**Life-size waitress robot for restaurants**

**Who needs it, and why**
- Equipment dealers lease it to restaurants, where it greets guests at the door, leads them to their table and speaks.
- It is a rigid figure of a waitress in a floor-length dress, with her hands folded in front. It carries no food.
- Adult height: 1.45 to 1.75 m.

**Where it works**
- Dry indoor floors, ramps of 1:12 and mats up to 8 mm thick.
- It follows the dealers' magnetic floor strip, 30 mm wide and 1.2 mm thick, and reads their 125 kHz cards in the floor.
- It turns round in an aisle of 700 mm with 85 mm free on either side.
- Two people lift it over steps: 45 kg at most.

**Driving**
- 0.6 m/s on the level.
- It stops for obstacles ahead.
- When power fails it stops within 150 mm and holds on the ramp. Staff can still wheel it away when it is switched off.

**Guests**
- A shove of 200 N at the waist, with the base held, does no damage.
- Nor does a pull of 100 N down on the hands.
- Standing free, it stays up against a steady push of 100 N at the waist from any side.

**Power**
- 24 V, and 24 hours on a charge at a mean of 16 W.
- Restaurant staff change the batteries with one hand key, without tilting the robot.

**Business**
- 150 a year, at a factory cost of 3,000 euros or less.
- The maker is a short-run sheet-metal and plastics shop. It has no fibreglass laminating, and tooling must pay for itself within a year.

**Design reasoning**

**1. What the aisle and the guests ask**

The aisle leaves 700 − 2 × 85 = 530 mm for everything that swings round. I make the hem 500 mm across; screw heads bring that to 505. The figure is 1,600 mm tall, with its waist at 888 mm. I budget 40 kg, a weight of 392 N. A 1:12 ramp then asks 392 / 12 = 33 N of pull.

**2. Turning within the skirt's own circle**

Two driven wheels stand midway, 420 mm apart, with four castors around them. Driven wheels in the rear castor row would need only two castors. But the robot would then turn about a point 155 mm behind its middle, and its front hem would sweep a circle of 2 × (155 + 250) = 810 mm. The aisle rules that out.

**3. Keeping the driven wheels on the floor**

- At the foot of a ramp the castors bridge the corner, and a rigidly mounted drive wheel would hang 155 / 12 / 2 = 6.5 mm in the air. Each drive therefore slides on two 10 mm hardened rods in ball bushes, 9 mm down and 3 mm up.
- Two springs of 34 N and about 22 N of carriage, motor and wheel press each tyre down with 90 N. Even at a friction of 0.6 both grip with 108 N. A square 8 mm mat edge asks 0.62, so the tyres are of soft rubber, for which I assume 0.8 on a dry floor.
- The ramp asks 33 × 0.053 / 2 = 0.9 N m a wheel, plus rolling drag. A brushed 25 W motor with a 20:1 gearhead gives 1.5 N m rated and 3 N m peak. At 150 rpm a 106 mm wheel runs 0.83 m/s.
- If the drives ever carry the whole robot, each shaft sees 196 N and is rated for 250 N.
- A spring-applied brake of 0.12 N m on the motor gives 2.4 N m at the wheel without power.

**4. Guests who lean on her**

A castor must swivel inside the hem, so it cannot stand at the edge: its wheel already sweeps to a radius of 243 mm of the 247 available. I add eight fixed wheels, 3 mm off the floor and further out, which catch the robot when it leans.

A push of 100 N needs support 100 × 888 / 392 = 227 mm from the middle, before any lean. The front corner's line of catch wheels lies at 206 mm. This target is missed; the check gives the figures.

**5. A steel spine under the dress**

The skirt could carry the torso. But its back has two openings 202 mm wide, and every shove would pass through glued seams. Instead the load runs from a 4 mm steel base plate through four pillars to a 6 mm aluminium deck, and up a square mast.

- The 200 N shove bends the stub at the deck with 200 × 0.56 = 112 N m. A 35 × 3 mm tube with rounded corners takes that at 33 MPa.
- The deck sees about 77 MPa between the mast's foot and the pillars.
- The mast, 40 × 2 mm, slips over the stub and is held by two screws behind a hatch. The whole upper figure lifts off for transport.

**6. Shells without laminating or costly moulds**

At 150 a year, every 15,000 euros of tooling adds 100 euros to each robot of the first year. That rules out injection moulds for large shells.

- **Skirt:** two open halves, vacuum-formed in 3 mm ABS.
- **Head, torso, arms, belt and sleeves:** closed hollows, so rotationally moulded nylon, 3 mm thick.
- **Hands:** too finely shaped for either, so printed in resin, with hollow palms.

Nylon creeps under a screw. The screws that carry torso, arms and head therefore clamp metal onto the heads of rivet nuts, with no nylon in between.

**7. Finding the way, and stopping**

A 150 mm strip sensor and the card reader hang 26 mm above the floor on an aluminium bracket, which leaves the strip's field alone. Three ultrasonic sensors look ahead from 228 mm height. Soft clothes can swallow their sound, so three optical distance sensors watch the same path from 40 mm above them, and either kind stops the robot. None looks back, so the robot turns on the spot instead of reversing.

The stop button cuts the motors' supply and the brakes' current. A hold-to-run button lifts the brakes from a feed ahead of the main switch.

**8. A day's charge in a drawer**

A day asks 24 h × 16 W = 384 Wh. Two sealed lead batteries of 12 V and 20 Ah hold 480 Wh. Lithium would be lighter, but lead serves the price, and its 12 kg lie low where they steady the robot. They ride in a drawer behind a door in the skirt's back, with their own socket and a breaker in the link between them.

**9. Cables**

Motor and floor-sensor leads pass through grommets to the boards on the deck. The motor leads' level runs flex with the springing. One loom climbs the mast and parts at a 19-pole plug behind the hatch.

**Making**
- Laser-cut steel, bent where needed: base plate, carriages, brackets, drawer. Welded frame parts are powder-coated, the carriages, drawer and loose brackets zinc-plated.
- Laser-cut aluminium: deck, sensor bracket.
- Bar and tube: pillars, rods, hubs, mast, waist spacers.
- Formed: skirt halves, hatch, door, black acrylic visor.
- Bought: gear motors with brakes, wheels, castors, bushes, batteries, sensors, screen, switches, loudspeaker.

**Assembly and service**
1. Weld castor brackets and catch-wheel legs to the base plate; coat it, then fit catch wheels and pillars.
2. Build each drive on its carriage; fasten it from below by its bushes.
3. Fit castors, floor sensors and the loaded deck.
4. Bond the skirt with its sensors and brackets, lower it over the frame, and screw it on from below.
5. Build the figure on its mast, lower it onto the stub, screw and plug it through the hatch.
6. Slide in the battery drawer, plug it in, close door and hatch.

Boards are reached through the hatch. The eyes' board needs the visor's foam tape cut.

**Check against the brief**
- Height: met, 1,600 mm.
- Aisle: met in size, 97 mm free on either side when it turns in the middle. It may stray 12 mm from there, to be tested on the strip.
- Mass: about 40 kg estimated; to be weighed. Two people find no grips on it yet, and the skirt hangs on glued brackets: grips on the frame must be added.
- Strip and cards: to be tested on the dealers' track.
- Speed: met, 0.83 m/s available.
- Ramp: met for torque, and at its foot, where 6.5 of 9 mm droop is used. At its top the drives reach their 3 mm stop and the robot rocks over; to be tested.
- Mats: to be tested. At the front catch wheels, a square 10 mm edge asks an estimated 94 N of the 108 N that a friction of 0.6 gives. To climb a square 8 mm edge slowly, the driven wheels themselves need a friction of 0.62, which polyurethane tyres at 0.6 would just miss. The soft rubber's assumed 0.8 covers it, and the climb asks 90 × 0.028 = 2.5 N m a wheel, of 3 N m peak. This rubber wears faster; its friction on such an edge is to be measured. A wet floor would need a bevelled edge.
- Stop without power: 91 N slows 40 kg from 0.6 m/s in 80 mm, about 100 mm with the brakes' delay; to be tested. Down the ramp only 91 − 33 = 58 N is left: 124 mm, or about 155 mm with the delay, in which it gains speed: a miss. Ballast to 45 kg would make it 150 mm before any delay, so it must drive slower downhill.
- Hold on the ramp: met, 2.4 N m against 0.9.
- Wheeling by hand: met while the battery drawer is plugged in and has charge enough to lift the brakes. That is a weak spot: with a flat battery the wheels stay locked, so the brakes need a mechanical hand release as well.
- Obstacles: to be tested; there is no bumper. Soft clothes can swallow the ultrasonic sensors' sound, so the optical ones watch the same path, to be tested on dark clothes too. The outer two point 32° outward, and narrow beams leave gaps between them: whether a leg can stand there unseen is to be tested across the robot's whole width; if it can, more sensors must fill them. A contact strip would act too late: the brakes need about 100 mm, and the aisle leaves it (530 − 500) / 2 = 15 mm at most.
- 200 N shove: stub and deck have margin, with 33 MPa where S235 yields at 235, and 77 MPa where 5052-H32 bears at least 130; the whole load path is to be tested.
- 100 N on the hands: to be tested.
- 100 N free-standing push: missed. I estimate that it goes over at 75 N on the worst diagonal and 94 N at best. She could fall on a guest, so ballast low down, a shorter figure and a wider hem with catch wheels further out must together bring 100 N within the aisle's 530 mm, at the price of room there and of a heavier lift. Ballast to 45 kg alone gives about 75 × 45 / 40 = 84 N. A height of 1,450 mm and wheels 12 mm further out, on an arm that is now 75 × 888 / 392 = 170 mm, make it about 84 × 1,600 / 1,450 × 182 / 170 = 99 N. The smaller lean of a lower weight must bring the rest, which has to be worked out for the worst diagonal and tested.
- 24 V: met. 24 hours: met on new batteries, 384 of 480 Wh; ageing eats into the rest. At 80% of their capacity, 384 Wh, nothing is spare; how soon they must be replaced has to be worked out.
- Battery change: met by swapping the loaded drawer. One hex key opens the door, and thumb screws free the drawer. Changing single batteries inside it takes more tools, and someone must still lift over 12 kg from close to the floor.
- Cost and tooling payback: not costed; both sums are due before release. Formed and rotationally moulded shells, lead batteries and brushed motors serve them.

**Still open**
- Not yet in the model that follows: the steadier stance, the grips for lifting and the brakes' hand release.
- They hold up the release.

design.py (build123d, millimetres) builds the pieces and their assembly, and ends with product, the parts list, where each made piece names the folder of its shop programs. Its other words: bodies: what moves as one, the first standing still; joins: how the copies of a body hold; joints: a tree, each at 0 in the pose drawn; holds_by: the pair that keeps a setting, or hand, or load; stops: copies that meet at the end of a range; rolls: how it runs on the floor; springs: their two ends; cables: drawn only; order: each copy with the way it comes from, and how far; show: about six seconds of the product at work; along: threaded on before the wire is fixed; yearly: how many are made in a year; spec: the ratings, loads, sizes and flows of such a product; drives: what moves each axis. Part 1 of 3:

FILE: design.py
"""Restaurant waitress robot, greeter version: a rigid figure on a sprung two-wheel base. It faces -y; +x is its left."""

import functools
import math

from build123d import *


# ---------------------------------------------------------------- sizes of the figure
HEIGHT = 1600
WALL = 3
GLUE = 0.1  # bond line on curved faces
SEAM = 0.16  # bond line between the skirt's two formed halves
HEM_Z = 25
HEM_R = 250
BELT_Z = (888, 940)
BELT_GAP = 1.5  # over the skirt's top edge
NECK_R = 48
NECK_Z = 1328
SHOULDER_X = 146
RIVET_NUTS = {4: (6, 9, 1, 10, 4.5), 5: (7, 10, 1, 12, 5.5), 6: (9, 13, 1.5, 14, 6.5)}  # hole, head, its height, length, thread
TORSO_X = SHOULDER_X - RIVET_NUTS[6][2]  # the heads of its rivet nuts carry the arms
TORSO_TOP = 1320  # under the scarf
BACK_Y = 86  # the flat that carries the controls

# z, half width, depth to the front, depth to the back, fullness in front and behind (2 is an ellipse)
SKIRT = [(0, HEM_R, HEM_R, HEM_R, 2, 2), (80, HEM_R, HEM_R, HEM_R, 2, 2), (160, HEM_R, HEM_R, HEM_R, 2, 2), (270, 246, 246, 246, 2, 2),
         (380, 235, 232, 232, 2, 2), (470, 222, 215, 215, 2, 2), (560, 204, 193, 193, 2, 2), (645, 182, 167, 167, 2, 2),
         (730, 157, 137, 140, 2, 2), (800, 131, 109, 114, 2, 2), (855, 108, 89, 92, 2, 2), (888, 100, 84, 84, 2, 2), (915, 98, 82, 82, 2, 2)]
TORSO = [(915, 100, 84, 85, 2, 2), (940, 104, 89, 87, 2, 2), (975, 115, 102, 92, 2.2, 2.4), (1020, 130, 122, 99, 2.4, 2.9),
         (1060, 139, 134, 103, 2.6, 3.1), (1095, 145, 135, 104, 2.7, 3.2), (1130, 153, 124, 103, 2.6, 3.1), (1170, 162, 103, 99, 2.3, 2.7),
         (1205, 164, 85, 86, 2.1, 2.2), (1228, 157, 72, 73, 2, 2), (1240, 135, 65, 66, 1.9, 1.9), (1247, 106, 61, 62, 1.9, 1.9),
         (1257, 74, 56, 57, 2, 2), (1273, 54, 50, 50, 2, 2), (1295, NECK_R, NECK_R, NECK_R, 2, 2), (1350, NECK_R, NECK_R, NECK_R, 2, 2)]
BELT = [(BELT_Z[0], 101, 85), (894, 106, 90), (906, 111, 95), (922, 113, 97), (934, 111, 95), (BELT_Z[1], 106, 90)]  # z, half width, half depth

# the heart's band from notch to tip: x and z of its outer edge, then of its inner edge
HEART = [(0, 1148, 0, 1123), (30, 1161, 32, 1137), (62, 1165, 63, 1142), (95, 1154, 89, 1133), (116, 1126, 105, 1114), (122, 1088, 110, 1085),
         (117, 1046, 104, 1050), (99, 1005, 86, 1015), (66, 972, 55, 990), (32, 954, 27, 978), (0, 943, 0, 970)]
HEART_RISE = 4
HEART_FLANK = 50  # degrees

HEAD_R = 130
HEAD_Z = HEIGHT - HEAD_R
CHIN = 155  # the lower half is this much of an ellipse
VISOR_Z = (1416, 1548)
VISOR_R = 116.5  # of its sides, about the head's middle
VISOR_ARCH = 380  # radius of its top edge
VISOR_CORNER = 32
VISOR_BACK = -66  # y of its side edges
VISOR_T = 2
TAPE_T, TAPE_W = 1.1, 12  # foam tape under its edge, which takes up the two shells' misfit and the nylon's swelling
EYE_X = 55
EYE_Z = 1478
EYE_D = 25
EAR_Z = 1466
EAR = [(108, 51), (125, 50), (129, 46), (133, 43), (148, 26), (157, 0)]  # x, radius: root, collar and dome

# z, half width about SLEEVE_X, half depth
SLEEVE_X = 166
SLEEVE = [(1090, 53, 50), (1098, 57, 54), (1118, 60, 58), (1150, 61, 60), (1188, 56, 56), (1214, 44, 46), (1229, 28, 31), (1235, 14, 16), (1237, 4, 5)]
ARM_X = 181
ARM_SWING = 32  # degrees that the forearm points inward from straight ahead
# an arm from sleeve to cuff, in its own upright plane: reach, z, radius
ARM = [(0, 1089, 34), (1, 1060, 36), (5, 1010, 41), (14, 950, 44), (33, 903, 43), (72, 862, 41), (138, 823, 38), (180, 801, 36), (210, 785, 35)]
# palms from the wrist on (x, y, z, half width, half depth), and fingers from knuckle to tip (x, y, z, radius); the right hand lies over the left
UPPER_PALM = [(-51, -195, 770, 37, 27), (-34, -209, 754, 44, 22), (-15, -219, 734, 45, 17), (2, -222, 716, 40, 12), (12, -222, 706, 32, 9)]
UPPER_FINGERS = [[(-57, -204, 740, 13), (-41, -215, 710, 13), (-20, -220, 691, 12), (0, -220, 681, 10)],
                 [(-36, -212, 742, 13), (-19, -222, 720, 13), (0, -226, 701, 13), (18, -225, 687, 11)],
                 [(-20, -213, 752, 13), (0, -223, 732, 13), (18, -227, 714, 13), (33, -225, 699, 11)],
                 [(-6, -211, 764, 13), (13, -221, 747, 13), (27, -225, 732, 13), (37, -224, 717, 11)],
                 [(-42, -197, 784, 18), (-12, -210, 786, 18), (11, -219, 778, 17), (22, -223, 760, 14)]]
LOWER_PALM = [(56, -186, 767, 38, 25), (39, -185, 750, 42, 17), (21, -185, 731, 42, 13), (4, -186, 713, 37, 10)]
LOWER_FINGERS = [[(60, -183, 740, 11), (43, -185, 712, 11), (27, -187, 696, 10), (13, -187, 686, 9)],
                 [(38, -184, 738, 11), (21, -187, 714, 11), (3, -189, 697, 11), (-12, -188, 686, 9)],
                 [(22, -183, 748, 11), (4, -186, 726, 11), (-14, -187, 709, 11), (-27, -185, 697, 9)],
                 [(12, -180, 761, 11), (-8, -181, 741, 11), (-24, -179, 725, 10), (-35, -176, 714, 9)],
                 [(48, -175, 785, 16), (24, -172, 788, 15), (4, -169, 782, 13), (-8, -166, 770, 11)]]
WRIST_R = 31
HAND_WALL = 2.5
PALM_SECTIONS = {1: 9, -1: 10}  # from wrist to knuckles, of the left and of the longer right palm
# the scarf round the neck: degrees from the front, radius and z of its fold, radius and z of its hem
SCARF = [(0, 76, 1270, 87, 1218), (22, 75, 1273, 80, 1234), (48, 76, 1278, 79, 1248), (72, 77, 1281, 80, 1256), (95, 73, 1283, 77, 1261),
         (130, 64, 1284, 66, 1266), (179, 60, 1285, 61, 1268)]
SCARF_ROLL = [(53, 1327), (57, 1316), (57, 1303), (55, 1293)]  # radius, z
SCARF_BAND = (1291, 1297, 55.5)  # its first turn, tight on the neck: from z, to z, radius
SCARF_T = 2
SCARF_KNOT = (0, 67, 1296)
SCARF_TAILS = [[(-4, 68, 1296, 9, 6), (-48, 62, 1291, 14, 4), (-85, 50, 1268, 13, 3), (-120, 42, 1243, 2, 2)],
               [(3, 70, 1294, 9, 6), (16, 84, 1266, 18, 4), (26, 92, 1232, 17, 3), (32, 100, 1200, 2, 2)]]

SHEET, THIN = 3, 2
ARM_SPIGOT = (26, 100, 22)  # radius, length, axis to flat; it stands inside the sleeve, with a pair of flats for either side of the body
ARM_ROOT = (30, 18)  # radius and height of the cone at its foot
SLEEVE_SLOT = 2 * ARM_ROOT[0] + 2
WRIST_SPIGOT = (17, 20, 13)  # radius, length, axis to the flat that clocks the hand
SPIGOT_PLAY = 0.4
VENT_D = 5
SHOULDER_Z = 1148
SHOULDER_ROWS = (-28, 28)  # of the screws into torso and arm
SHOULDER_BOLT_Y = 40
SHOULDER_PLATE = (46, 49, 76)  # reach from the torso, y of its flange's edge, height
SHOULDER_HOLE = 7  # round an M6: the play lets each hand be set 6 any way
CHEEK_Y = ARM_SPIGOT[2] + RIVET_NUTS[6][2] + SHEET  # outer face of a shoulder plate
SLEEVE_SCREW_X, SLEEVE_PITCH = 161, 26  # the standoffs' studs end clear of the arm's spigot
SLEEVE_SCREWS = [(SLEEVE_SCREW_X, s * SLEEVE_PITCH / 2) for s in (-1, 1)]  # x, and z from the shoulder's middle
SLEEVE_POST = 25  # standoffs from the rear shoulder plate to the sleeve's back
SLEEVE_SEAT_Y = CHEEK_Y + SLEEVE_POST + WALL  # floor of the dimple that sinks the screws' heads
SLEEVE_TRIM = 4  # the moulding's closed side, which is milled off
NECK_BOLTS = [(x, y) for x in (-22, 22) for y in (-18, 18)]
NECK_FLAT = (40, 1298)  # x and lower edge of the flats under the scarf
NECK_SCREW = (13, 1308)  # y and z
NECK_PLATE = (54, 27)  # width, height
NECK_HOLE = 20
WAIST_BOLTS = [(-84, 0), (84, 0), *((x, y) for x in (-42, 42) for y in (-58, 58))]
WAIST_SPACER = (14, 8, BELT_Z[1] - BELT_Z[0] - RIVET_NUTS[6][2])  # outside, bore, length
LOOM_Y = 42  # the loom passes the waist here
EYE_POCKET = (146, 66, -84)  # width, height, y of its floor
EYE_POCKET_DRAFT = 24
EYE_BOARD = (124, 28)
EYE_SPACER = 5
EYE_BOARD_RISE = RIVET_NUTS[4][2] + EYE_SPACER
EYE_SCREW_X = 22
EYE_LED_X = 44
EYE_CABLE_Z = EYE_Z - 23
SCREEN_Z = 1108
SCREEN = (192, 124, 5)  # bezel of a 7 inch panel
SCREEN_WINDOW = (160, 96, 9)  # width, height, corner radius
SCREEN_BOLTS = [(x, z) for x in (-88, 88) for z in (-54, 54)]
BUTTON_Z = 1002
STOP_X, SWITCH_X, RELEASE_X = -34, 22, 56  # stop button, main switch and brake release
MIC_Z = 1308
MIC_D = 10
HATCH = (200, 280, 22, 525)  # width, height, corner radius, z of its middle; the boards are reached here
DOOR = (200, 250, 16, 198)  # the battery drawer comes out here
HATCH_GAP = 1.2
HATCH_SCREW_X = 60
HATCH_SCREW_EDGE = 11
HATCH_SEAT = 0.1  # the formed and painted sheet is this much thicker under the screw heads
TAB = (18, 42, 4)
TAB_GAP = {HATCH: {1: 0.25, -1: 0.4}, DOOR: {1: 0.58, -1: 0.17}}  # of the upper and the lower tabs at their screws; their corners touch the skirt
GRILLE_Z = 450
GRILLE = [(0, 1), (10, 6), (20, 12), (30, 18)]  # radius and count of each ring of holes
GRILLE_D = 4
RIB = (150, 820, 14, 8)  # from z, to z, width, thickness
RIB_TAIL = (HEM_Z + 1, 4.5)  # lower end and width: it backs the seam down to the hem, and passes the base plate's edge
SOCKET_Z = 354
SONAR_HOLE = 20.5

SONAR_Z = 228
SONAR_X = (-130, 0, 130)
SONAR_D = 23
OPTIC_Z = SONAR_Z + 40  # an optical sensor over each sonar, for clothes that swallow sound
OPTIC_D, OPTIC_L, OPTIC_HOLE = 24, 30, 18.5  # head, length behind it, hole

# ---------------------------------------------------------------- the chassis, all
BASE_Z, BASE_T, BASE_R = 102, 4, 240
BASE_TOP = BASE_Z + BASE_T
TRACK, WHEEL_D, WHEEL_W = 420, 106, 30
AXLE_Z = WHEEL_D / 2
WHEEL_SLOT = (38, 80)
BUMP, DROOP = 3, 9  # of the springing; the foot of a 1:12 ramp asks 6.5 of droop, a 10 mm mat 5.6. Past the bump the drive wheels take the weight off the castors
BUMP_PAD = (10, 72)  # rubber, over each carriage
GEARHEAD_X = TRACK / 2 - 25  # its face; the wheel puts 90 N, and at most half the robot's weight, on a shaft that is rated for 250 N there
GEARHEAD, GEARHEAD_L, GEARHEAD_OFFSET = 60, 36, 10  # standard 60 mm frame: M4 on a circle of 70, pilot of 24
GEARHEAD_BOLTS = [(y, GEARHEAD_OFFSET + z) for y in (-24.75, 24.75) for z in (-24.75, 24.75)]
PILOT_D = 24
SHAFT_D = 10
KEY = (3, 16, 1.8, 1.4)  # DIN 6885: width, length, depth in the shaft, depth in the hub
HUB_X = GEARHEAD_X + 7
HUB = [(22, 6), (48, 12), (20, 26)]  # diameter and end of boss, flange and spigot
WHEEL_PCD = 35
WHEEL_WEB = 5
CARRIAGE_Z = 20
CARRIAGE = (192, 32)  # length, width of its feet
CARRIAGE_NOTCH = (96, 10)  # between the feet, for the wheel
GUIDE_X, GUIDE_Y, GUIDE_D = 202, 74, 10  # the rods' lower screws have play, and get their last turn with the bushes in the base plate
BUSH_D, BUSH_L, BUSH_FLANGE, BUSH_PITCH = 19, 55, (40, 25, 6), 29  # linear ball bush LMH10L
BUSH_SINK = 4.1  # of its screws
BUSH_PLAY = 0.5  # in the base plate, before the powder coat
BUSH_Z = BASE_Z - BUSH_FLANGE[2]
ROD_Z = CARRIAGE_Z + SHEET
ROD_L = BUSH_Z + BUSH_L + DROOP - ROD_Z
SPRING_SEAT = (10.5, 20, 2)  # ISO 7089
SPRING_D, SPRING_WIRE, SPRING_COILS, SPRING_FREE = 15, 1.4, 16, 106  # 34 N as fitted; the castors stay down under the motors' peak and under the brakes
SPRING_L = BUSH_Z - SPRING_SEAT[2] - ROD_Z
CASTORS = [(x, y) for y in (-155, 155) for x in (-125, 125)]  # their wheels swing all round, 4 clear of the hem
CASTOR_BRACKET = (60, 64)
# Fixed wheels just off the floor, as far out as the hem allows: they catch the robot when it is leant on, and the foremost two start it up a mat's edge
OUTRIGGERS = [(s * x, t * y) for x, y in ((60, 209), (184, 124)) for t in (-1, 1) for s in (-1, 1)]
OUTRIGGER_D, OUTRIGGER_W, OUTRIGGER_HUB = 50, 18, 22  # wheel, tread, length of its sleeve
OUTRIGGER_SLEEVE = 10
OUTRIGGER_GAP = 3  # to the floor
OUTRIGGER_Z = OUTRIGGER_D / 2 + OUTRIGGER_GAP
LEG, LEG_T = 20, 6
LEG_TAB, LEG_PLAY = (12, 3.5), 0.2  # width and height; it places the leg in a slot of the base plate, and ends under the drawer's way
CLINCH_NUT = (8.7, 0.9, 11, 4)  # M6: diameter and length of its shank, then of its body
SENSOR_BRACKET = (100, 96, 18)  # width, length, flange
SENSOR_Y, SENSOR_Z = -124, 43  # middle and underside of that bracket
SENSOR_BOLTS = [(x, y) for x in (-60, 60) for y in (-14, 32)]
STRIP_SENSOR = (150, 22)  # it hangs between the front castors, 6 clear of their swing
STRIP_Y, READER_Y = -160, -112
STRIP_LEAD_Y = STRIP_Y + 2
SENSOR_SCREW_X = 32
SENSOR_H = 17
SENSOR_LEAD_HOLE = 14  # passes the lead's plug
BATTERY = (181, 77, 167)  # 12 V 20 Ah, M5 terminals
BATTERY_Y = 25
BATTERY_PLAY = 4  # along and across the pair
POST = (76, 22, 2)  # x and y from the battery's middle, height
PAD_T = 3
TRAY = (224, BATTERY[0] + BATTERY_PLAY, 30)  # length, inside width, height
TRAY_BOLTS, TRAY_PEGS = [(x, 101) for x in (-56, 56)], [(x, -101) for x in (-76, 76)]  # from its middle: screwed behind, hooked under two pegs in front
PEG = (8, 3, 16, 2)  # diameter and height of its neck, then of its head
PEG_PLAY = 1
BATTERY_Z = BASE_TOP + THIN + PAD_T
STRAP_W, STRAP_STUD_Y = 40, 95
STRAP_PAD = (150, 8, 2.5)  # foam: length, thickness, squeeze
BREAKER, BREAKER_Y = (40, 26, 20), 42  # on top of the strap, behind its middle
HANDLE, HANDLE_Z = (94, 20, 38, 7), 182  # screws apart, width, height, thickness; on the strap's rear leg
PACK_SOCKET, PACK_SOCKET_Z = (32, 32, 12), 258  # above the handle
PACK_PLUG = (16, 22, 8, 12)  # width, length and height of its grip, length of its tongue
PACK_GRIP = 0.04  # by which the socket is tight on the tongue
PACK_SOCKET_PITCH = 25
PACK_WASHER = (3.2, 7, 0.5)  # ISO 7089; with a spring washer it keeps the screw's tip inside the strap, off the battery
PILLARS = [(x, y) for x in (-125, 125) for y in (-95, 95)]
PILLAR_D = 16
DECK_Z = 320
DECK, DECK_T = (300, 330, 45), 6
DECK_TOP = DECK_Z + DECK_T
MOTOR_HOLE, SIGNAL_HOLE, BATTERY_HOLE = (-25, -106), (25, -106), (-70, 138)
GROMMET_D, GROMMET = 25, (18, 28, 3)  # hole; bore, diameter and thickness of the flanges
EARTH = (-165, 95)
FOOT = (90, 6)
FOOT_BOLTS = [(x, y) for x in (-35, 35) for y in (-35, 35)]
MAST, MAST_WALL = 40, 2
MAST_VENT = 20
STUB, STUB_WALL, STUB_L = 35, 3, 285  # the mast slides over it
STUB_Y = (MAST - 2 * MAST_WALL - STUB) / 2  # the screws draw their rear walls together
STUB_Z = DECK_TOP + FOOT[1] / 2  # it stands in a window of the foot, and is welded from below
STUB_LEAD = 20  # degrees at which its top is sawn, as a lead-in
STUB_SCREWS_Z = (515, 585)  # in line with the hatch
LOOM_CLIPS_Z = (665, 800)  # the lower one holds the loom's socket
LOOM_SOCKET, LOOM_PLUG = (16, 44), (18, 34)  # diameter, length
LOOM_THREAD = (14, 6)
LOOM_LEADS = 6
HEAD_PLUG, HEAD_PLUG_Z = (8, 6, 26), 1115  # behind the screen
WAIST = (186, 152, 4)
MAST_L = BELT_Z[0] - WAIST[2] - DECK_TOP - FOOT[1]
SKIRT_BRACKETS = (28, 152, 208, 270, 332)  # degrees from +x, clear of drives, castors, outriggers and battery door
SKIRT_BRACKET = (26, 45, 5)  # width, height, thickness
SKIRT_BOLT_R = 228
SKIRT_BOLT_HOLE = 7  # round an M5, so that the skirt can be centred
BOARD = (90, 150, 1.6)
BOARD_X = 100  # the control board is on the left, the drive board on the right
BOARD_BOLTS = [(x, y) for x in (-40, 40) for y in (-70, 0, 70)]
STANDOFF = 10
BOARD_Z = DECK_TOP + STANDOFF
SPEAKER_Y = 160
SPEAKER_FOOT = [(-30, 146), (30, 146)]
# cased units on the deck: x, y, length, width, height
VOICE, RADIO = (88, 132, 52, 40, 20), (-70, -130, 44, 28, 14)
UNIT_EAR = 6  # from the case to its screw
# middle of each socket on its board
DRIVE_PLUGS = {"battery": (-24, 64), "charger": (8, 64), "left motor": (37, 46), "right motor": (37, 18), "main switch": (-28, -22), "stop": (28, -22),
               "release": (15, -22), "link": (0, -62)}
CONTROL_PLUGS = {"link": (-12, -64), "left encoder": (-28, -50), "right encoder": (-28, -38), "strip": (-28, -26), "reader": (-28, -14), "radio": (18, -64),
                 "sonar 1": (30, -50), "sonar 2": (30, -38), "sonar 3": (30, -26),
                 "optic 1": (30, 14), "optic 2": (30, 26), "optic 3": (30, 38), "screen": (-28, 30), "eyes": (-28, 44), "voice": (-12, 64)}

UP = (Align.CENTER, Align.CENTER, Align.MIN)
DOWN = (Align.CENTER, Align.CENTER, Align.MAX)
SIDES = (1, -1)
FRONT, BACK = -1, 1


# ---------------------------------------------------------------- sculpted bodies
def fair(rows, measured):
    """A spline through the rows, straight where two are alike: row(t) for t from 0 to 1, spaced by the first `measured` columns."""
    steps = [math.dist(a[:measured], b[:measured]) for a, b in zip(rows, rows[1:])]
    rates = [[(v - u) / h for u, v in zip(a, b)] for a, b, h in zip(rows, rows[1:], steps)]
    slopes = [*rates, rates[-1]]
    for _ in range(20):
        for k in range(1, len(rows) - 1):
            g, h = steps[k - 1], steps[k]
            slopes[k] = [(h * (3 * p - before) + g * (3 * q - after)) / (2 * (g + h)) if p * q else 0
                         for p, q, before, after in zip(rates[k - 1], rates[k], slopes[k - 1], slopes[k + 1])]

    def row(t):
        s, k = t * sum(steps), 0
        while k < len(steps) - 1 and s > steps[k]:
            s, k = s - steps[k], k + 1
        u, h = s / steps[k], steps[k]
        return [(1 + 2 * u) * (1 - u) ** 2 * a + u * (1 - u) ** 2 * h * p + u * u * (3 - 2 * u) * b + u * u * (u - 1) * h * q
                for a, b, p, q in zip(rows[k], rows[k + 1], slopes[k], slopes[k + 1])]

    return row


def ring(points):
    return Wire([Edge.make_spline(points, periodic=True, parameters=list(range(len(points) + 1)))])


class Skin:
    """The surface through rows such as SKIRT and TORSO. Angles run from the front toward +x."""

    def __init__(self, rows):
        self.row = fair(rows, 2)

    def point(self, t, angle):
        z, width, front, back, full_front, full_back = self.row(t)
        s, c = math.sin(math.radians(angle)), math.cos(math.radians(angle))
        depth, full = (front, full_front) if c > 0 else (back, full_back)
        reach = (abs(s) ** full + abs(c) ** full) ** (-1 / full)
        return Vector(width * reach * s, -depth * reach * c, z)

    def normal(self, t, angle):
        return (self.point(t, angle + 0.5) - self.point(t, angle - 0.5)).cross(self.point(t + 0.002, angle) - self.point(t - 0.002, angle)).normalized()

    def level(self, z):
        t = 0.5
        for k in range(2, 24):
            t += math.copysign(0.5 ** k, z - self.row(t)[0])
        return t

    def plane(self, x, z, side=FRONT):
        """The plane that touches the front or back at x, z; its normal points out."""
        t, angle = self.level(z), 0
        for k in range(1, 24):
            angle += math.copysign(90 * 0.5 ** k, x - self.point(t, 90 + side * (90 - angle)).X)
        angle = 90 + side * (90 - angle)
        normal = self.normal(t, angle)
        return Plane(self.point(t, angle), Vector(0, 0, 1).cross(normal), normal)

    def body(self, inset=0, seam=180, low=None, high=None, count=36, around=40):
        """The solid that lies `inset` inside the surface, between two heights; its end sections are level."""
        first, last = self.level(low) if low else 0, self.level(high) if high else 1
        wires = []
        for k in range(count):
            t = first + (last - first) * k / (count - 1)
            spots = [(self.point(t, a := seam + 360 * i / around), self.normal(t, a)) for i in range(around)]
            if 0 < k < count - 1 and not (low or high):
                wires.append(ring([p - n * inset for p, n in spots]))
            else:
                wires.append(ring([p - Vector(n.X, n.Y, 0) * (inset / (1 - n.Z ** 2)) for p, n in spots]))
        return Solid.make_loft(wires)


skirt_skin, torso_skin = Skin(SKIRT), Skin(TORSO)


def oval(plane, width, depth):
    return ring([plane.from_local_coords((width * math.cos(a := i * math.pi / 6), depth * math.sin(a))) for i in range(12)])


def limb(rows, across, inset=0, start=None, end=None, tip=False, count=14):
    """A smooth limb through rows (x, y, z, half width, half depth), its width toward `across`.
    start, end: the directions that its end faces are square to; tip rounds its far end."""
    row, wires = fair([(*r[:4], r[-1]) for r in rows], 3), []
    for k in range(count):
        t = k / (count - 1)
        *centre, width, depth = row(t)
        way = Vector(row(t + 0.06)[:3]) - Vector(row(t - 0.06)[:3])
        way = Vector(start if k == 0 and start else end if k == count - 1 and end else way).normalized()
        plane = Plane(tuple(centre), Vector(across) - way * way.dot(Vector(across)), way)
        wires.append(oval(plane, width - inset, depth - inset))
    for angle in (20, 40, 60, 78) if tip else ():
        rise, size = math.sin(math.radians(angle)), math.cos(math.radians(angle))
        wires.append(oval(plane.offset((depth - inset) * rise), (width - inset) * size, (depth - inset) * size))
    return Solid.make_loft(wires)


def stack(rows, x, inset, count):
    """The solid that lies `inset` inside level ovals (z, half width, half depth)."""
    row, wires = fair(rows, 2), []
    for k in range(count):
        z, width, depth = row(t := k / (count - 1))
        lean = Vector(row(t + 0.01)[0] - z, width - row(t + 0.01)[1]).normalized()
        wires.append(oval(Plane((x, 0, z - inset * lean.Y)), width - inset * lean.X, depth - inset * lean.X))
    return Solid.make_loft(wires)


def block(x, y, z):
    """A box between two values on each axis."""
    (x0, x1), (y0, y1), (z0, z1) = map(sorted, (x, y, z))
    return Solid.make_box(x1 - x0, y1 - y0, z1 - z0, Plane((x0, y0, z0)))


def half(side, z):
    return block((-300, 300), (side * SEAM / 2, side * 300), z)


@functools.cache
def skirt_body(inset, side):
    return skirt_skin.body(inset, seam=90 - 90 * side, count=20, around=24)


def heart_band(inset):
    """The raised band on the chest, with its root sunk into the torso; inset gives the hollow behind it."""
    row, wires, steep = fair(HEART, 2), [], math.radians(HEART_FLANK)
    for k in range(25):
        x0, z0, x1, z1 = row(k / 24)
        outer, inner = torso_skin.plane(x0, z0), torso_skin.plane(x1, z1)
        across = (inner.origin - outer.origin).normalized()
        up = outer.z_dir + inner.z_dir
        up = (up - across * up.dot(across)).normalized()
        eased = min(steep, math.atan2(-up.Y, -across.Y) - math.radians(4))  # the outer flank must leave the mould
        top, root = HEART_RISE - inset, -1.2 - inset
        corners = [(edge.origin + across * way * (high / math.tan(flank) + inset / math.sin(flank)) + up * high)
                   for edge, way, flank, high in ((outer, 1, eased, root), (outer, 1, eased, top), (inner, -1, steep, top), (inner, -1, steep, root))]
        wires.append(Wire.make_polygon([Vector(p.X if 0 < k < 24 else 0, p.Y, p.Z) for p in corners]))
    left = Solid.make_loft(wires)
    return left.fuse(left.mirror(Plane.YZ))


@functools.cache
def torso_body(inset):
    """The torso with the heart, and the flats for belt, head, arms and controls."""
    whole = torso_skin.body(inset, count=40, around=40) + heart_band(inset)
    bounds = block((inset - TORSO_X, TORSO_X - inset), (-300, BACK_Y - inset), (BELT_Z[1] + inset, TORSO_TOP - inset))
    flat = block((NECK_FLAT[0] - inset, 300), (-400, 400), (NECK_FLAT[1] - inset, HEIGHT))
    flat = flat.fillet(2 + inset, flat.edges().filter_by(Axis.Y))
    return whole & bounds.cut(flat, flat.mirror(Plane.YZ))


@functools.cache
def skull(inset):
    """A ball above, drawn out to the chin below."""
    with BuildPart() as head:
        with BuildSketch(Plane.YZ.shift_origin((0, 0, HEAD_Z))):
            with BuildLine():
                CenterArc((0, 0), HEAD_R - inset, 0, 90)
                EllipticalCenterArc((0, 0), HEAD_R - inset, CHIN - inset, start_angle=270, arc_size=90)
                Line((0, HEAD_R - inset), (0, inset - CHIN))
            make_face()
        revolve(axis=Axis.Z)
    return head.part


@functools.cache
def head_body(inset):
    """The head with its ears, a flat for the neck, and the pocket that the visor hides."""
    with BuildPart() as ear:
        with BuildSketch(Plane.XY.offset(EAR_Z)) as profile:
            with BuildLine():
                Polyline(*EAR[:4])
                ThreePointArc(*EAR[3:])
                mirror(about=Plane.XZ)
                Line(EAR[0], (EAR[0][0], -EAR[0][1]))
            make_face()
            if inset:
                offset(amount=-inset, kind=Kind.INTERSECTION)
            split(bisect_by=Plane.XZ, keep=Keep.BOTTOM)
        revolve(profile.sketch, Axis((0, 0, EAR_Z), (1, 0, 0)))
    with BuildPart() as pocket:
        with BuildSketch(Plane.XZ.offset(-EYE_POCKET[2] - inset)):
            with Locations((0, EYE_Z)):
                grow = inset * math.tan(math.radians(45 - EYE_POCKET_DRAFT / 2))
                RectangleRounded(EYE_POCKET[0] + 2 * grow, EYE_POCKET[1] + 2 * grow, 14 + grow)
        extrude(amount=HEAD_R / 2, taper=-EYE_POCKET_DRAFT)
        fillet(pocket.edges().group_by(Axis.Y)[-1], 4 + inset)
    with BuildPart() as head:
        add(skull(inset))
        add([ear.part, ear.part.mirror(Plane.YZ)])
        add(pocket.part, mode=Mode.SUBTRACT)
        fillet(head.edges(Select.LAST).filter_by(lambda e: abs((e @ 0.5).Y - EYE_POCKET[2]) > 6), 8 - inset)
        split(bisect_by=Plane.XY.offset(NECK_Z + inset))
    return head.part


@functools.cache
def sleeve_body(inset):
    """The left sleeve as it is moulded."""
    with BuildPart() as sleeve:
        add(stack(SLEEVE, SLEEVE_X, inset, 16))
        add(block((SHOULDER_X - SLEEVE_TRIM + inset, 300), (-99, 99), (SLEEVE[0][0] + inset, HEIGHT)), mode=Mode.INTERSECT)
        with BuildSketch(facing((SLEEVE_SCREW_X, SLEEVE_SEAT_Y - inset, SHOULDER_Z), (0, 1, 0))):
            SlotCenterToCenter(SLEEVE_PITCH, 12 + 2 * inset * math.tan(math.pi / 8), rotation=90)
        extrude(amount=10, taper=-45, mode=Mode.SUBTRACT)
    return sleeve.part


@functools.cache
def belt_body(inset):
    body = stack(BELT, 0, inset, 10)
    return body & block((-300, 300), (-300, 300), (BELT_Z[0] + inset, BELT_Z[1] - inset)) if inset else body


def cuff():
    """The face of the cuff in the arm's own plane; its normal points to the hand."""
    (a, z0, _), (b, z1, _) = ARM[-2:]
    return Plane((b, 0, z1), (0, 1, 0), (b - a, 0, z1 - z0))


def arm_place(side):
    return Pos(side * ARM_X, 0, 0) * Rot(0, 0, -90 - side * ARM_SWING)


def wrist_outline(grow):
    """The D that the arm's spigot and the hand's socket share."""
    with BuildSketch() as outline:
        Circle(WRIST_SPIGOT[0] + grow)
        split(bisect_by=Plane.YZ.offset(WRIST_SPIGOT[2] + grow), keep=Keep.BOTTOM)
    return outline.sketch.face()


@functools.cache
def arm_body(inset):
    (radius, length, flat), top, end = ARM_SPIGOT, Plane((0, 0, ARM[0][1])), cuff()
    with BuildPart() as arm:
        add(limb([(reach, 0, z, r) for reach, z, r in ARM], (0, 1, 0), inset, start=(0, 0, -1), end=end.z_dir, count=18))
        if inset:
            with Locations(top, end):
                Cylinder(50, 2 * inset, mode=Mode.SUBTRACT)
        with BuildSketch(top.offset(-inset)):
            Circle(radius - inset)
            for side in SIDES:
                Rectangle(2 * (flat - inset), 3 * radius, rotation=side * ARM_SWING, mode=Mode.INTERSECT)
        extrude(amount=length)
        with Locations(top.offset(-inset)):
            Cone(ARM_ROOT[0] - inset / 2, flat - 1 - inset, ARM_ROOT[1] + inset, align=UP)
        with BuildSketch(end.offset(-inset)):
            add(wrist_outline(-inset))
        extrude(amount=WRIST_SPIGOT[1])
        if inset:  # the wall rounds off behind the spigot's root
            extrude(end.offset(-inset) * wrist_outline(2 - inset), amount=2, taper=45)
        else:
            chamfer(arm.faces().sort_by(Axis(end.origin, end.z_dir))[-1].edges(), 1)
    return arm.part


def visor_outline():
    """In x and z: an arched top, bowed sides and a level foot."""
    with BuildSketch() as outline:
        with Locations(Location((0, HEAD_Z), 90)):
            Circle(VISOR_R)
        with Locations((0, VISOR_Z[1] - VISOR_ARCH)):
            Circle(VISOR_ARCH, mode=Mode.INTERSECT)
        with Locations((0, VISOR_Z[0])):
            Rectangle(HEIGHT, HEIGHT, align=(Align.CENTER, Align.MIN), mode=Mode.INTERSECT)
        fillet(outline.vertices().filter_by(lambda v: abs(v.X) < VISOR_R - 5), VISOR_CORNER)
    return outline.sketch.face()


def panel_outline(panel, grow=0):
    """Of the hatch or the battery door."""
    width, height, corner, z = panel
    with BuildSketch() as outline:
        with Locations((0, z)):
            RectangleRounded(width + 2 * grow, height + 2 * grow, corner + grow)
    return outline.sketch.face()


def prism(outline, side):
    """An outline in x and z, drawn out to the front or the back."""
    return Solid.extrude(Plane.XZ * outline, (0, side * 300, 0))


# ---------------------------------------------------------------- holes of the shells: (plane on the outside, diameter)
def facing(point, normal):
    normal = Vector(normal).normalized()
    return Plane(point, (1, 0, 0) if abs(normal.Z) > 0.9 else Vector(0, 0, 1).cross(normal), normal)


def on_back(x, z):
    return facing((x, BACK_Y, z), (0, 1, 0))


def eye_plane(side):
    way = Vector(side * EYE_X, -math.sqrt((r := HEAD_R + TAPE_T + VISOR_T) ** 2 - EYE_X ** 2 - (EYE_Z - HEAD_Z) ** 2), EYE_Z - HEAD_Z)
    return facing(way + Vector(0, 0, HEAD_Z), way / r)


SONARS = [skirt_skin.plane(x, SONAR_Z) for x in SONAR_X]
OPTICS = [skirt_skin.plane(x, OPTIC_Z) for x in SONAR_X]
SOCKET = skirt_skin.plane(0, SOCKET_Z, BACK)
PANEL_SCREWS = [(skirt_skin.plane(x, panel[3] + s * (panel[1] / 2 - HATCH_SCREW_EDGE), BACK), s, panel)
                for panel in (HATCH, DOOR) for s in SIDES for x in (-HATCH_SCREW_X, HATCH_SCREW_X)]
SHOULDERS = [facing((s * TORSO_X, t * SHOULDER_BOLT_Y, SHOULDER_Z + z), (s, 0, 0)) for s in SIDES for t in SIDES for z in SHOULDER_ROWS]
ARM_SEATS = [facing((s * ARM_X, t * ARM_SPIGOT[2], SHOULDER_Z + z), (0, t, 0)) for s in SIDES for t in (BACK, FRONT) for z in SHOULDER_ROWS]
NECK_SEATS = [facing((s * NECK_FLAT[0], t * NECK_SCREW[0], NECK_SCREW[1]), (s, 0, 0)) for s in SIDES for t in SIDES]
WAIST_SEATS = [facing((x, y, BELT_Z[1]), (0, 0, -1)) for x, y in WAIST_BOLTS]
MIC = facing((0, -NECK_R, MIC_Z), (0, -1, 0))
POCKET_FLOOR = facing((0, EYE_POCKET[2], EYE_Z), (0, -1, 0))

SKIRT_FRONT_HOLES = [*((p, SONAR_HOLE) for p in SONARS), *((p, OPTIC_HOLE) for p in OPTICS)]
SKIRT_BACK_HOLES = [(SOCKET, 16.5)]
DOOR_HOLES = [(p, 4.5) for p, _, panel in PANEL_SCREWS if panel == DOOR]
HATCH_HOLES = [*((p, 4.5) for p, _, panel in PANEL_SCREWS if panel == HATCH),
               *((skirt_skin.plane(r * math.sin(a := 2 * math.pi * k / n), GRILLE_Z + r * math.cos(a), BACK), GRILLE_D) for r, n in GRILLE for k in range(n))]
TORSO_HOLES = [*((p, RIVET_NUTS[6][0]) for p in WAIST_SEATS + SHOULDERS), (facing((0, LOOM_Y, BELT_Z[1]), (0, 0, -1)), GROMMET_D),
               *((p, RIVET_NUTS[5][0]) for p in NECK_SEATS), (facing((0, 0, TORSO_TOP), (0, 0, 1)), NECK_HOLE),
               *((on_back(x, SCREEN_Z + z), RIVET_NUTS[4][0]) for x, z in SCREEN_BOLTS),
               *((on_back(x, BUTTON_Z), 22.5) for x in (STOP_X, SWITCH_X, RELEASE_X)), (MIC, MIC_D)]
BELT_HOLES = [(facing((x, y, z), (0, 0, way)), d) for z, way in zip(BELT_Z, (-1, 1))
              for x, y, d in (*((*p, WAIST_SPACER[0] + 0.5) for p in WAIST_BOLTS), (0, LOOM_Y, GROMMET[1] + 2))]
HEAD_HOLES = [*((facing((x, y, NECK_Z), (0, 0, -1)), RIVET_NUTS[5][0]) for x, y in NECK_BOLTS), (facing((0, 0, NECK_Z), (0, 0, -1)), NECK_HOLE),
              *((facing((s * EYE_SCREW_X, EYE_POCKET[2], EYE_Z), (0, -1, 0)), RIVET_NUTS[4][0]) for s in SIDES), (facing((0, EYE_POCKET[2], EYE_CABLE_Z), (0, -1, 0)), 10)]
VISOR_HOLES = [(eye_plane(s), EYE_D) for s in SIDES]
SLEEVE_HOLES = {s: [(facing((s * x, SLEEVE_SEAT_Y, SHOULDER_Z + z), (0, 1, 0)), 4.5) for x, z in SLEEVE_SCREWS] for s in SIDES}
ARM_HOLES = [(facing((0, 0, ARM[0][1] + ARM_SPIGOT[1]), (0, 0, 1)), VENT_D),
             *((Plane(arm_place(s).inverse() * p.location), RIVET_NUTS[6][0]) for s in SIDES for p in ARM_SEATS if s * p.origin.X > 0)]


def drills(holes):
    return [Solid.make_cylinder(d / 2, WALL + 3, plane.offset(-WALL - 2)) for plane, d in holes]


# ---------------------------------------------------------------- the figure; its shells are built about the robot's axis on the floor
def skirt_half(side):
    with BuildPart() as skirt:
        add(skirt_body(0, side))
        add(half(side, (HEM_Z, BELT_Z[0] - BELT_GAP)), mode=Mode.INTERSECT)
        add(skirt_body(WALL, side), mode=Mode.SUBTRACT)
    return skirt.part


def make_skirt_front():
    with BuildPart() as skirt:
        add(skirt_half(FRONT))
        add(drills(SKIRT_FRONT_HOLES), mode=Mode.SUBTRACT)
    return skirt.part


def make_skirt_back():
    with BuildPart() as skirt:
        add(skirt_half(BACK))
        add([*(prism(panel_outline(panel, HATCH_GAP), BACK) for panel in (HATCH, DOOR)), *drills(SKIRT_BACK_HOLES)], mode=Mode.SUBTRACT)
    return skirt.part


def skirt_panel(panel, panel_holes):
    with BuildPart() as part:
        add(skirt_body(0, BACK))
        add(prism(panel_outline(panel), BACK), mode=Mode.INTERSECT)
        add(skirt_body(WALL, BACK), mode=Mode.SUBTRACT)
        add(drills(panel_holes), mode=Mode.SUBTRACT)
    return part.part


def make_hatch():
    return skirt_panel(HATCH, HATCH_HOLES)


def make_battery_door():
    return skirt_panel(DOOR, DOOR_HOLES)


def rib_edge(low, high, steps):
    """Points in x and z along the inside of a side seam, a bond line off the wall."""
    levels = [low + (high - low) * k / steps for k in range(steps + 1)]
    return [(max(p.X for p, _ in skirt_body(WALL, FRONT).find_intersection_points(Axis((0, -RIB[3] / 2, z), (1, 0, 0)))) - GLUE, z) for z in levels]


def make_skirt_rib():
    """Bonded behind a side seam, half on each shell; x is outward and y up."""
    (low, high, width, thick), (foot, tail) = RIB, RIB_TAIL
    edge, tail_edge = rib_edge(low, high, 20), rib_edge(foot, low, 4)
    inner, tail_inner = [(x - width, z) for x, z in edge], [(x - tail, z) for x, z in tail_edge]
    with BuildPart() as rib:
        with BuildSketch():
            with BuildLine():
                for points in (tail_edge, edge, inner):
                    for k in range(0, len(points) - 1, 2):
                        ThreePointArc(*points[k:k + 3])
                Polyline(tail_edge[0], tail_inner[0], tail_inner[-2], inner[0])
                Line(edge[-1], inner[-1])
            make_face()
        extrude(amount=thick)
    return rib.part


def make_hatch_tab():
    with BuildPart() as tab:
        with BuildSketch():
            with Locations((0, HATCH_SCREW_EDGE + 1)):
                RectangleRounded(*TAB[:2], 3)
            Circle(2, mode=Mode.SUBTRACT)  # M4
        extrude(amount=TAB[2])
    return tab.part


def make_belt():
    """A hollow drum between waist plate and torso, which overhangs the skirt's top edge; spacers carry the torso through it."""
    with BuildPart() as belt:
        add(belt_body(0))
        add(belt_body(WALL), mode=Mode.SUBTRACT)
        add(drills(BELT_HOLES), mode=Mode.SUBTRACT)
    return belt.part


def make_waist_spacer():
    with BuildPart() as spacer:
        Cylinder(WAIST_SPACER[0] / 2, WAIST_SPACER[2], align=UP)
        Hole(WAIST_SPACER[1] / 2)
    return spacer.part


def make_torso():
    with BuildPart() as torso:
        add(torso_body(0))
        add(torso_body(WALL), mode=Mode.SUBTRACT)
        with BuildSketch(on_back(0, SCREEN_Z)):
            RectangleRounded(*SCREEN_WINDOW)
        extrude(amount=-2 * WALL, mode=Mode.SUBTRACT)
        add(drills(TORSO_HOLES), mode=Mode.SUBTRACT)
    return torso.part


def make_head():
    with BuildPart() as head:
        add(head_body(0))
        add(head_body(WALL), mode=Mode.SUBTRACT)
        add(drills(HEAD_HOLES), mode=Mode.SUBTRACT)
    return head.part


def visor_layer(rise, thickness):
    """A layer of the visor's outline, whose inside lies `rise` over the head."""
    with BuildPart() as layer:
        add(skull(-rise - thickness))
        add(prism(visor_outline(), FRONT), mode=Mode.INTERSECT)
        split(bisect_by=Plane.XZ.offset(-VISOR_BACK))
        add(skull(-rise), mode=Mode.SUBTRACT)
    return layer.part


def make_visor():
    with BuildPart() as visor:
        add(visor_layer(TAPE_T, VISOR_T))
        add(drills(VISOR_HOLES), mode=Mode.SUBTRACT)
    return visor.part


def make_visor_tape():
    """Laid round the inside of the visor's edge."""
    with BuildPart() as tape:
        add(visor_layer(0, TAPE_T))
        with BuildSketch(Plane.XZ):
            add(visor_outline())
            offset(amount=-TAPE_W)
        extrude(amount=2 * HEAD_R, mode=Mode.SUBTRACT)
    return tape.part


LENS = (EYE_D - 0.2, VISOR_T + 1, 29, 2)  # diameter and length of its plug, then of its flange


def make_eye_lens():
    with BuildPart() as lens:
        Cylinder(LENS[0] / 2, LENS[1], align=UP)
        chamfer(lens.edges().group_by(Axis.Z)[-1], 0.4)
        Cylinder(LENS[2] / 2, LENS[3], align=DOWN)
    return lens.part


def make_left_sleeve():
    """A cap that slides over the shoulder's plates from the side, and is screwed to the rear one."""
    with BuildPart() as sleeve:
        add(sleeve_body(0))
        add(sleeve_body(WALL), mode=Mode.SUBTRACT)
        split(bisect_by=Plane.YZ.offset(SHOULDER_X))
        with BuildSketch(Plane.XY.offset(SLEEVE[0][0])):  # its floor passes round the arm's root
            SlotCenterPoint((SHOULDER_X, 0), (ARM_X, 0), SLEEVE_SLOT)
        extrude(amount=WALL, mode=Mode.SUBTRACT)
        add(drills(SLEEVE_HOLES[1]), mode=Mode.SUBTRACT)
    return sleeve.part


def make_right_sleeve():
    with BuildPart() as sleeve:
        mirror(make_left_sleeve(), about=Plane.YZ)
    return sleeve.part


def make_arm():
    with BuildPart() as arm:
        add(arm_body(0))
        add(arm_body(WALL), mode=Mode.SUBTRACT)
        add(drills(ARM_HOLES), mode=Mode.SUBTRACT)
    return arm.part


def wrist(side):
    return Plane(arm_place(side) * cuff().location)


def hand(side, palm, fingers):
    """A hand with a hollow palm. It stands on its wrist, which has a socket for the arm's spigot and a drain beside it."""
    root, deep = wrist(side), WRIST_SPIGOT[1] + 1
    outside, hollow = (root.to_local_coords(limb([(*root.offset(-0.5).origin, WRIST_R, WRIST_R), *palm], (side, 0, -1), inset, start=root.z_dir, tip=True, count=PALM_SECTIONS[side]))
                       for inset in (0, HAND_WALL))
    with BuildPart() as part:
        add(outside)
        for finger in fingers:
            add(root.to_local_coords(limb(finger, (0, 1, 0), tip=True, count=7)))
        split(bisect_by=Plane.XY)
        add(hollow.split(Plane.XY.offset(deep)), mode=Mode.SUBTRACT)
        with BuildSketch():
            add(wrist_outline(SPIGOT_PLAY))
        extrude(amount=deep + 1, mode=Mode.SUBTRACT)
        with Locations((-side * (WRIST_SPIGOT[0] + VENT_D), 0)):
            Cylinder(VENT_D / 2, deep + 1, align=UP, mode=Mode.SUBTRACT)
    return part.part


def make_left_hand():
    return hand(1, LOWER_PALM, LOWER_FINGERS)


def make_right_hand():
    return hand(-1, UPPER_PALM, UPPER_FINGERS)


def make_scarf():
    """Rolled round the neck, with its point on the chest and its knot behind."""
    row, wires = fair(SCARF, 1), []
    for k in range(15):
        angle, *fold = row(k / 14)
        out = Vector(0, -1, 0).rotate(Axis.Z, angle)
        outer, inner = ([out * (r + s * SCARF_T / 2) + Vector(0, 0, z) for r, z in (*SCARF_ROLL, fold[:2], fold[2:])] for s in SIDES)
        wires.append(Wire([Edge.make_spline(outer), Edge.make_line(outer[-1], inner[-1]), Edge.make_spline(inner[::-1]), Edge.make_line(inner[0], outer[0])]))
    with BuildPart() as scarf:
        add(Solid.make_loft(wires))
        mirror(about=Plane.YZ)
        with BuildSketch(Plane.XY.offset(SCARF_BAND[0])):
            Circle(SCARF_BAND[2])
            Circle(NECK_R, mode=Mode.SUBTRACT)
        extrude(amount=SCARF_BAND[1] - SCARF_BAND[0])
        with Locations(SCARF_KNOT):
            Sphere(15)
        for tail, across in zip(SCARF_TAILS, ((0, 0.3, 1), (1, 0, 0))):
            add(limb(tail, across, count=8))
    return scarf.part


# ---------------------------------------------------------------- plates and brackets; tapped holes are listed as (size, places)
def turned(points, angle):
    return [tuple(Vector(p).rotate(Axis.Z, angle))[:2] for p in points]


def ears(unit):
    return [(unit[0] + s * (unit[2] / 2 + UNIT_EAR), unit[1]) for s in SIDES]


GUIDES = [(x, y) for x in (GUIDE_X, -GUIDE_X) for y in (-GUIDE_Y, GUIDE_Y)]
SKIRT_BOLTS = [turned([(SKIRT_BOLT_R, 0)], a)[0] for a in SKIRT_BRACKETS]
LEGS = [(x - math.copysign((OUTRIGGER_HUB + LEG_T) / 2, x), y) for x, y in OUTRIGGERS]
STRAP_STUDS = [(0, s * STRAP_STUD_Y) for s in SIDES]
BREAKER_SCREWS = ears((0, 0, *BREAKER))
BOARD_POSTS = [(s * BOARD_X + x, y) for s in SIDES for x, y in BOARD_BOLTS]
UNIT_BOLTS = [p for unit in (VOICE, RADIO) for p in ears(unit)]
BUSH_SCREWS = [(x, y + s * BUSH_PITCH / 2) for x, y in GUIDES for s in SIDES]
HANDLE_SCREWS, PACK_SCREWS = ([(s * pitch / 2, 0) for s in SIDES] for pitch in (HANDLE[0], PACK_SOCKET_PITCH))
BASE_TAPS = [(4, [*((x, SENSOR_Y + y) for x, y in SENSOR_BOLTS), *((x, BATTERY_Y + y) for x, y in TRAY_PEGS), *BUSH_SCREWS]),
             (5, [(x, BATTERY_Y + y) for x, y in TRAY_BOLTS]), (3, [EARTH])]
DECK_TAPS = [(3, [*BOARD_POSTS, *UNIT_BOLTS]), (4, SPEAKER_FOOT)]


def holes(*groups):
    """Circles for the groups (diameter, places)."""
    return [Pos(place) * Face(Wire.make_circle(d / 2)) for d, places in groups for place in places]


def plate(outline, thickness, *groups):
    with BuildPart() as part:
        with BuildSketch():
            add(outline)
            add(holes(*groups), mode=Mode.SUBTRACT)
        extrude(amount=thickness)
    return part.part


def bent(line, thickness, width):
    """A strip along the middle line given in x and z, with square bends of one thickness' inside radius."""
    ways = [(Vector(b) - Vector(a)).normalized() for a, b in zip(line, line[1:])]
    lefts = [Vector(-w.Y, w.X) * (thickness / 2) for w in ways]
    shifts = [lefts[0], *(a + b for a, b in zip(lefts, lefts[1:])), lefts[-1]]
    with BuildPart() as strip:
        with BuildSketch(Plane.XZ) as section:
            Polygon(*(Vector(p) - s for p, s in zip(line, shifts)), *(Vector(p) + s for p, s in zip(line[::-1], shifts[::-1])), align=None)
            for point, shift, a, b in zip(line[1:], shifts[1:], ways, ways[1:]):
                for side, radius in ((1, thickness), (-1, 2 * thickness)):
                    fillet(section.vertices().sort_by_distance(Vector(point) + shift * side * a.cross(b).Z)[0], radius)
        extrude(amount=width / 2, both=True)
    return strip.part


def pierced(strip, *groups):
    """The strip with upright holes through it."""
    with BuildPart() as part:
        add(strip)
        with BuildSketch():
            add(holes(*groups))
        extrude(amount=200, both=True, mode=Mode.SUBTRACT)
    return part.part


def make_base_plate():
    with BuildSketch() as outline:
        Circle(BASE_R)
        with GridLocations(TRACK, 0, 2, 1):
            RectangleRounded(*WHEEL_SLOT, 8, mode=Mode.SUBTRACT)
        with Locations(*LEGS):
            Rectangle(LEG_T + LEG_PLAY, LEG_TAB[0] + LEG_PLAY, mode=Mode.SUBTRACT)
        with Locations((0, 165)):
            SlotOverall(100, 50, mode=Mode.SUBTRACT)  # cooling air comes in here
    return plate(outline.sketch, BASE_T, (8.5, PILLARS), (SKIRT_BOLT_HOLE, SKIRT_BOLTS), (BUSH_D + BUSH_PLAY, GUIDES), (GROMMET_D, [MOTOR_HOLE, SIGNAL_HOLE]), *BASE_TAPS)

def make_outrigger_leg():
    """Its origin is the wheel's axle, and y points up to the base plate."""
    reach = BASE_Z - OUTRIGGER_Z
    with BuildSketch() as outline:
        Circle(LEG / 2)
        Rectangle(LEG, reach, align=(Align.CENTER, Align.MIN))
        Rectangle(LEG_TAB[0], reach + LEG_TAB[1], align=(Align.CENTER, Align.MIN))
    return plate(outline.sketch, LEG_T, (6, [(0, 0)]))  # M6


def make_bump_pad():
    return plate(RectangleRounded(*BUMP_PAD, 2), PAD_T)


def make_deck():
    return plate(RectangleRounded(*DECK), DECK_T, (8.5, PILLARS), (6.6, FOOT_BOLTS), (GROMMET_D, [MOTOR_HOLE, SIGNAL_HOLE, BATTERY_HOLE]), *DECK_TAPS)


def make_mast_foot():
    with BuildSketch() as outline:
        RectangleRounded(FOOT[0], FOOT[0], 8)
        with Locations((0, STUB_Y)):
            RectangleRounded(STUB + 0.3, STUB + 0.3, 2 * STUB_WALL, mode=Mode.SUBTRACT)
    return plate(outline.sketch, FOOT[1], (6, FOOT_BOLTS))


MAST_HOLES = [(facing((0, MAST / 2, z - DECK_TOP - FOOT[1]), (0, 1, 0)), d) for d, levels in ((RIVET_NUTS[5][0], LOOM_CLIPS_Z), (7, STUB_SCREWS_Z)) for z in levels]
STUB_HOLES = [(facing((0, STUB / 2, z - STUB_Z), (0, 1, 0)), 6) for z in STUB_SCREWS_Z]  # M6


def make_mast_stub():
    with BuildPart() as stub:
        with BuildSketch():
            RectangleRounded(STUB, STUB, 2 * STUB_WALL)
            RectangleRounded(STUB - 2 * STUB_WALL, STUB - 2 * STUB_WALL, STUB_WALL, mode=Mode.SUBTRACT)
        extrude(amount=STUB_L + STUB)
        split(bisect_by=Plane((0, 0, STUB_L)).rotated((STUB_LEAD, 0, 0)), keep=Keep.BOTTOM)
        add(drills(STUB_HOLES), mode=Mode.SUBTRACT)
    return stub.part


def make_mast():
    with BuildPart() as mast:
        with BuildSketch():
            RectangleRounded(MAST, MAST, 2 * MAST_WALL)
            RectangleRounded(MAST - 2 * MAST_WALL, MAST - 2 * MAST_WALL, MAST_WALL, mode=Mode.SUBTRACT)
        extrude(amount=MAST_L)
        add(drills(MAST_HOLES), mode=Mode.SUBTRACT)
    return mast.part


def make_waist_plate():
    return plate(SlotOverall(*WAIST[:2]), WAIST[2], (6.6, WAIST_BOLTS), (GROMMET_D, [(0, LOOM_Y)]), (MAST_VENT, [(0, 0)]))


def make_battery_pad():
    return plate(RectangleRounded(BATTERY[0] - 4, 2 * BATTERY[1] - 4, 5), PAD_T)


def make_strap_pad():
    with BuildPart() as pad:
        Box(STRAP_W, *STRAP_PAD[:2], align=UP)
    return pad.part


def channel(width, height, t):
    """Middle line of a U that stands on z = 0, by its outside sizes."""
    x = (width - t) / 2
    return [(-x, height), (-x, t / 2), (x, t / 2), (x, height)]


CASTOR_H = 70
CASTOR_HX, CASTOR_HY = 30, 46  # bolt holes apart, along the robot and across it
CASTOR_BOLTS = [(s * CASTOR_HX / 2, t * CASTOR_HY / 2) for s in (-1, 1) for t in (-1, 1)]
CASTOR_LINE = channel(CASTOR_BRACKET[0], BASE_Z - CASTOR_H, SHEET)
TRAY_LINE = channel(TRAY[1] + 2 * THIN, TRAY[2], THIN)
SENSOR_TOP = BASE_Z - SENSOR_Z - THIN / 2
SENSOR_LINE = [(-SENSOR_BRACKET[0] / 2 - SENSOR_BRACKET[2], SENSOR_TOP), *channel(SENSOR_BRACKET[0], SENSOR_TOP, THIN), (SENSOR_BRACKET[0] / 2 + SENSOR_BRACKET[2], SENSOR_TOP)]
SENSOR_SCREWS = [(s * SENSOR_SCREW_X, y) for y in (STRIP_Y, READER_Y) for s in SIDES]
STRAP_H = PAD_T + BATTERY[2] + STRAP_PAD[1] - STRAP_PAD[2]
STRAP_LEG = BATTERY[1] + (BATTERY_PLAY + SHEET) / 2
STRAP_LINE = [(s * x, z + SHEET / 2) for s in (-1, 1) for x, z in ((STRAP_STUD_Y + 10, 0), (STRAP_LEG, 0), (STRAP_LEG, STRAP_H))[::-s]]
BREAKER_SEAT = Plane((BREAKER_Y, 0, STRAP_H + SHEET))  # these three lie on the strap
HANDLE_SEAT, PACK_SEAT = (Plane((STRAP_LEG + SHEET / 2, 0, z - BASE_TOP - THIN), (0, 0, -1), (1, 0, 0)) for z in (HANDLE_Z, PACK_SOCKET_Z))
STRAP_TAPS = [(BREAKER_SEAT, 3, BREAKER_SCREWS), (HANDLE_SEAT, 5, HANDLE_SCREWS), (PACK_SEAT, 3, PACK_SCREWS)]
SHOULDER_LINE = [(SHEET / 2, SHOULDER_PLATE[1] - CHEEK_Y), (SHEET / 2, -SHEET / 2), (SHOULDER_PLATE[0], -SHEET / 2)]
NECK_TOP = NECK_Z - RIVET_NUTS[5][2]
NECK_LINE = channel(2 * (NECK_FLAT[0] + RIVET_NUTS[5][2] + SHEET), NECK_PLATE[1], SHEET)
CARRIAGE_TOP = BASE_Z - PAD_T - BUMP - AXLE_Z  # meets its pad at full bump
CARRIAGE_LINE = [(SHEET / 2, CARRIAGE_TOP), (SHEET / 2, CARRIAGE_Z + SHEET / 2 - AXLE_Z), (CARRIAGE[1], CARRIAGE_Z + SHEET / 2 - AXLE_Z)]
SKIRT_BRACKET_X = HEM_R - WALL - 0.5 - SKIRT_BRACKET[2] / 2 - SKIRT_BOLT_R
SKIRT_BRACKET_LINE = [(-12, SKIRT_BRACKET[2] / 2), (SKIRT_BRACKET_X, SKIRT_BRACKET[2] / 2), (SKIRT_BRACKET_X, SKIRT_BRACKET[1])]
SPEAKER_H = GRILLE_Z - DECK_TOP
SPEAKER_LINE = [(-24, SHEET / 2), (SHEET / 2, SHEET / 2), (SHEET / 2, SPEAKER_H + 46)]


def make_shoulder_plate():
    """An angle from the rivet nuts of the torso to those of the arm, one before the spigot and one behind; the outer face of its cheek is z = 0."""
    with BuildPart() as angle:
        add(pierced(bent(SHOULDER_LINE, SHEET, SHOULDER_PLATE[2]), (SHOULDER_HOLE, [(ARM_X - SHOULDER_X, z) for z in SHOULDER_ROWS]),
                    (4, [(x - SHOULDER_X, z) for x, z in SLEEVE_SCREWS])))
        fillet(angle.edges().filter_by(Axis.X).group_by(Axis.Z)[-1] + angle.edges().filter_by(Axis.Z).group_by(Axis.X)[-1], 8)
        with BuildSketch(Plane.YZ):
            add(holes((SHOULDER_HOLE, [(z, SHOULDER_BOLT_Y - CHEEK_Y) for z in SHOULDER_ROWS])))
        extrude(amount=SHEET, mode=Mode.SUBTRACT)
    return angle.part


def make_neck_plate():
    """A U under the head, whose legs pass over the neck's flats."""
    with BuildPart() as yoke:
        add(pierced(bent(NECK_LINE, SHEET, NECK_PLATE[0]), (5.5, NECK_BOLTS), (NECK_HOLE + 8, [(0, 0)])))
        fillet(yoke.edges().filter_by(Axis.X).group_by(Axis.Z)[-1], 6)
        with BuildSketch(Plane.YZ):
            add(holes((5.5, [(s * NECK_SCREW[0], NECK_TOP - NECK_SCREW[1]) for s in SIDES])))
        extrude(amount=2 * NECK_R, both=True, mode=Mode.SUBTRACT)
    return yoke.part


def make_castor_bracket():
    return pierced(bent(CASTOR_LINE, SHEET, CASTOR_BRACKET[1]), (CLINCH_NUT[0], CASTOR_BOLTS))


def make_battery_tray():
    """A drawer that slides on the base plate; the flared slots in its front edge find the pegs."""
    slot, front = PEG[0] + PEG_PLAY, -TRAY[0] / 2
    with BuildPart() as tray:
        add(pierced(bent(TRAY_LINE, THIN, TRAY[0]), (6, TRAY_BOLTS), (5, STRAP_STUDS)))
        with BuildSketch():
            with Locations(*((x, front) for x, _ in TRAY_PEGS)):
                SlotCenterToCenter(2 * (TRAY_PEGS[0][1] - front), slot, rotation=90)
                Trapezoid(slot + 6, 3, 45, align=(Align.CENTER, Align.MIN))
        extrude(amount=THIN, mode=Mode.SUBTRACT)
    return tray.part


def make_battery_strap():
    """Holds both batteries down, and carries the breaker, the drawer's handle and its socket."""
    with BuildPart() as strap:
        add(pierced(bent(STRAP_LINE, SHEET, STRAP_W), (6, turned(STRAP_STUDS, 90))))
        for seat, size, places in STRAP_TAPS:
            with BuildSketch(seat):
                add(holes((size, places)))
            extrude(amount=-SHEET, mode=Mode.SUBTRACT)
    return strap.part


def make_sensor_bracket():
    """Aluminium, so that it leaves the strip's field alone."""
    return pierced(bent(SENSOR_LINE, THIN, SENSOR_BRACKET[1]), (5, SENSOR_BOLTS), (4.5, [(x, y - SENSOR_Y) for x, y in SENSOR_SCREWS]),
                   (SENSOR_LEAD_HOLE, [(0, y - SENSOR_Y) for y in (STRIP_LEAD_Y, READER_Y)]))


def make_skirt_bracket():
    return pierced(bent(SKIRT_BRACKET_LINE, SKIRT_BRACKET[2], SKIRT_BRACKET[0]), (5, [(0, 0)]))  # M5


def make_speaker_bracket():
    with BuildPart() as bracket:
        add(pierced(bent(SPEAKER_LINE, SHEET, 92), (4.5, [(y - SPEAKER_Y, x) for x, y in SPEAKER_FOOT])))
        with BuildSketch(Plane.YZ.shift_origin((0, 0, SPEAKER_H))):
            Circle(SPEAKER_CUT / 2)
            with GridLocations(SPEAKER_PITCH, SPEAKER_PITCH, 2, 2):
                Circle(1.5)  # M3
        extrude(amount=SHEET, mode=Mode.SUBTRACT)
    return bracket.part
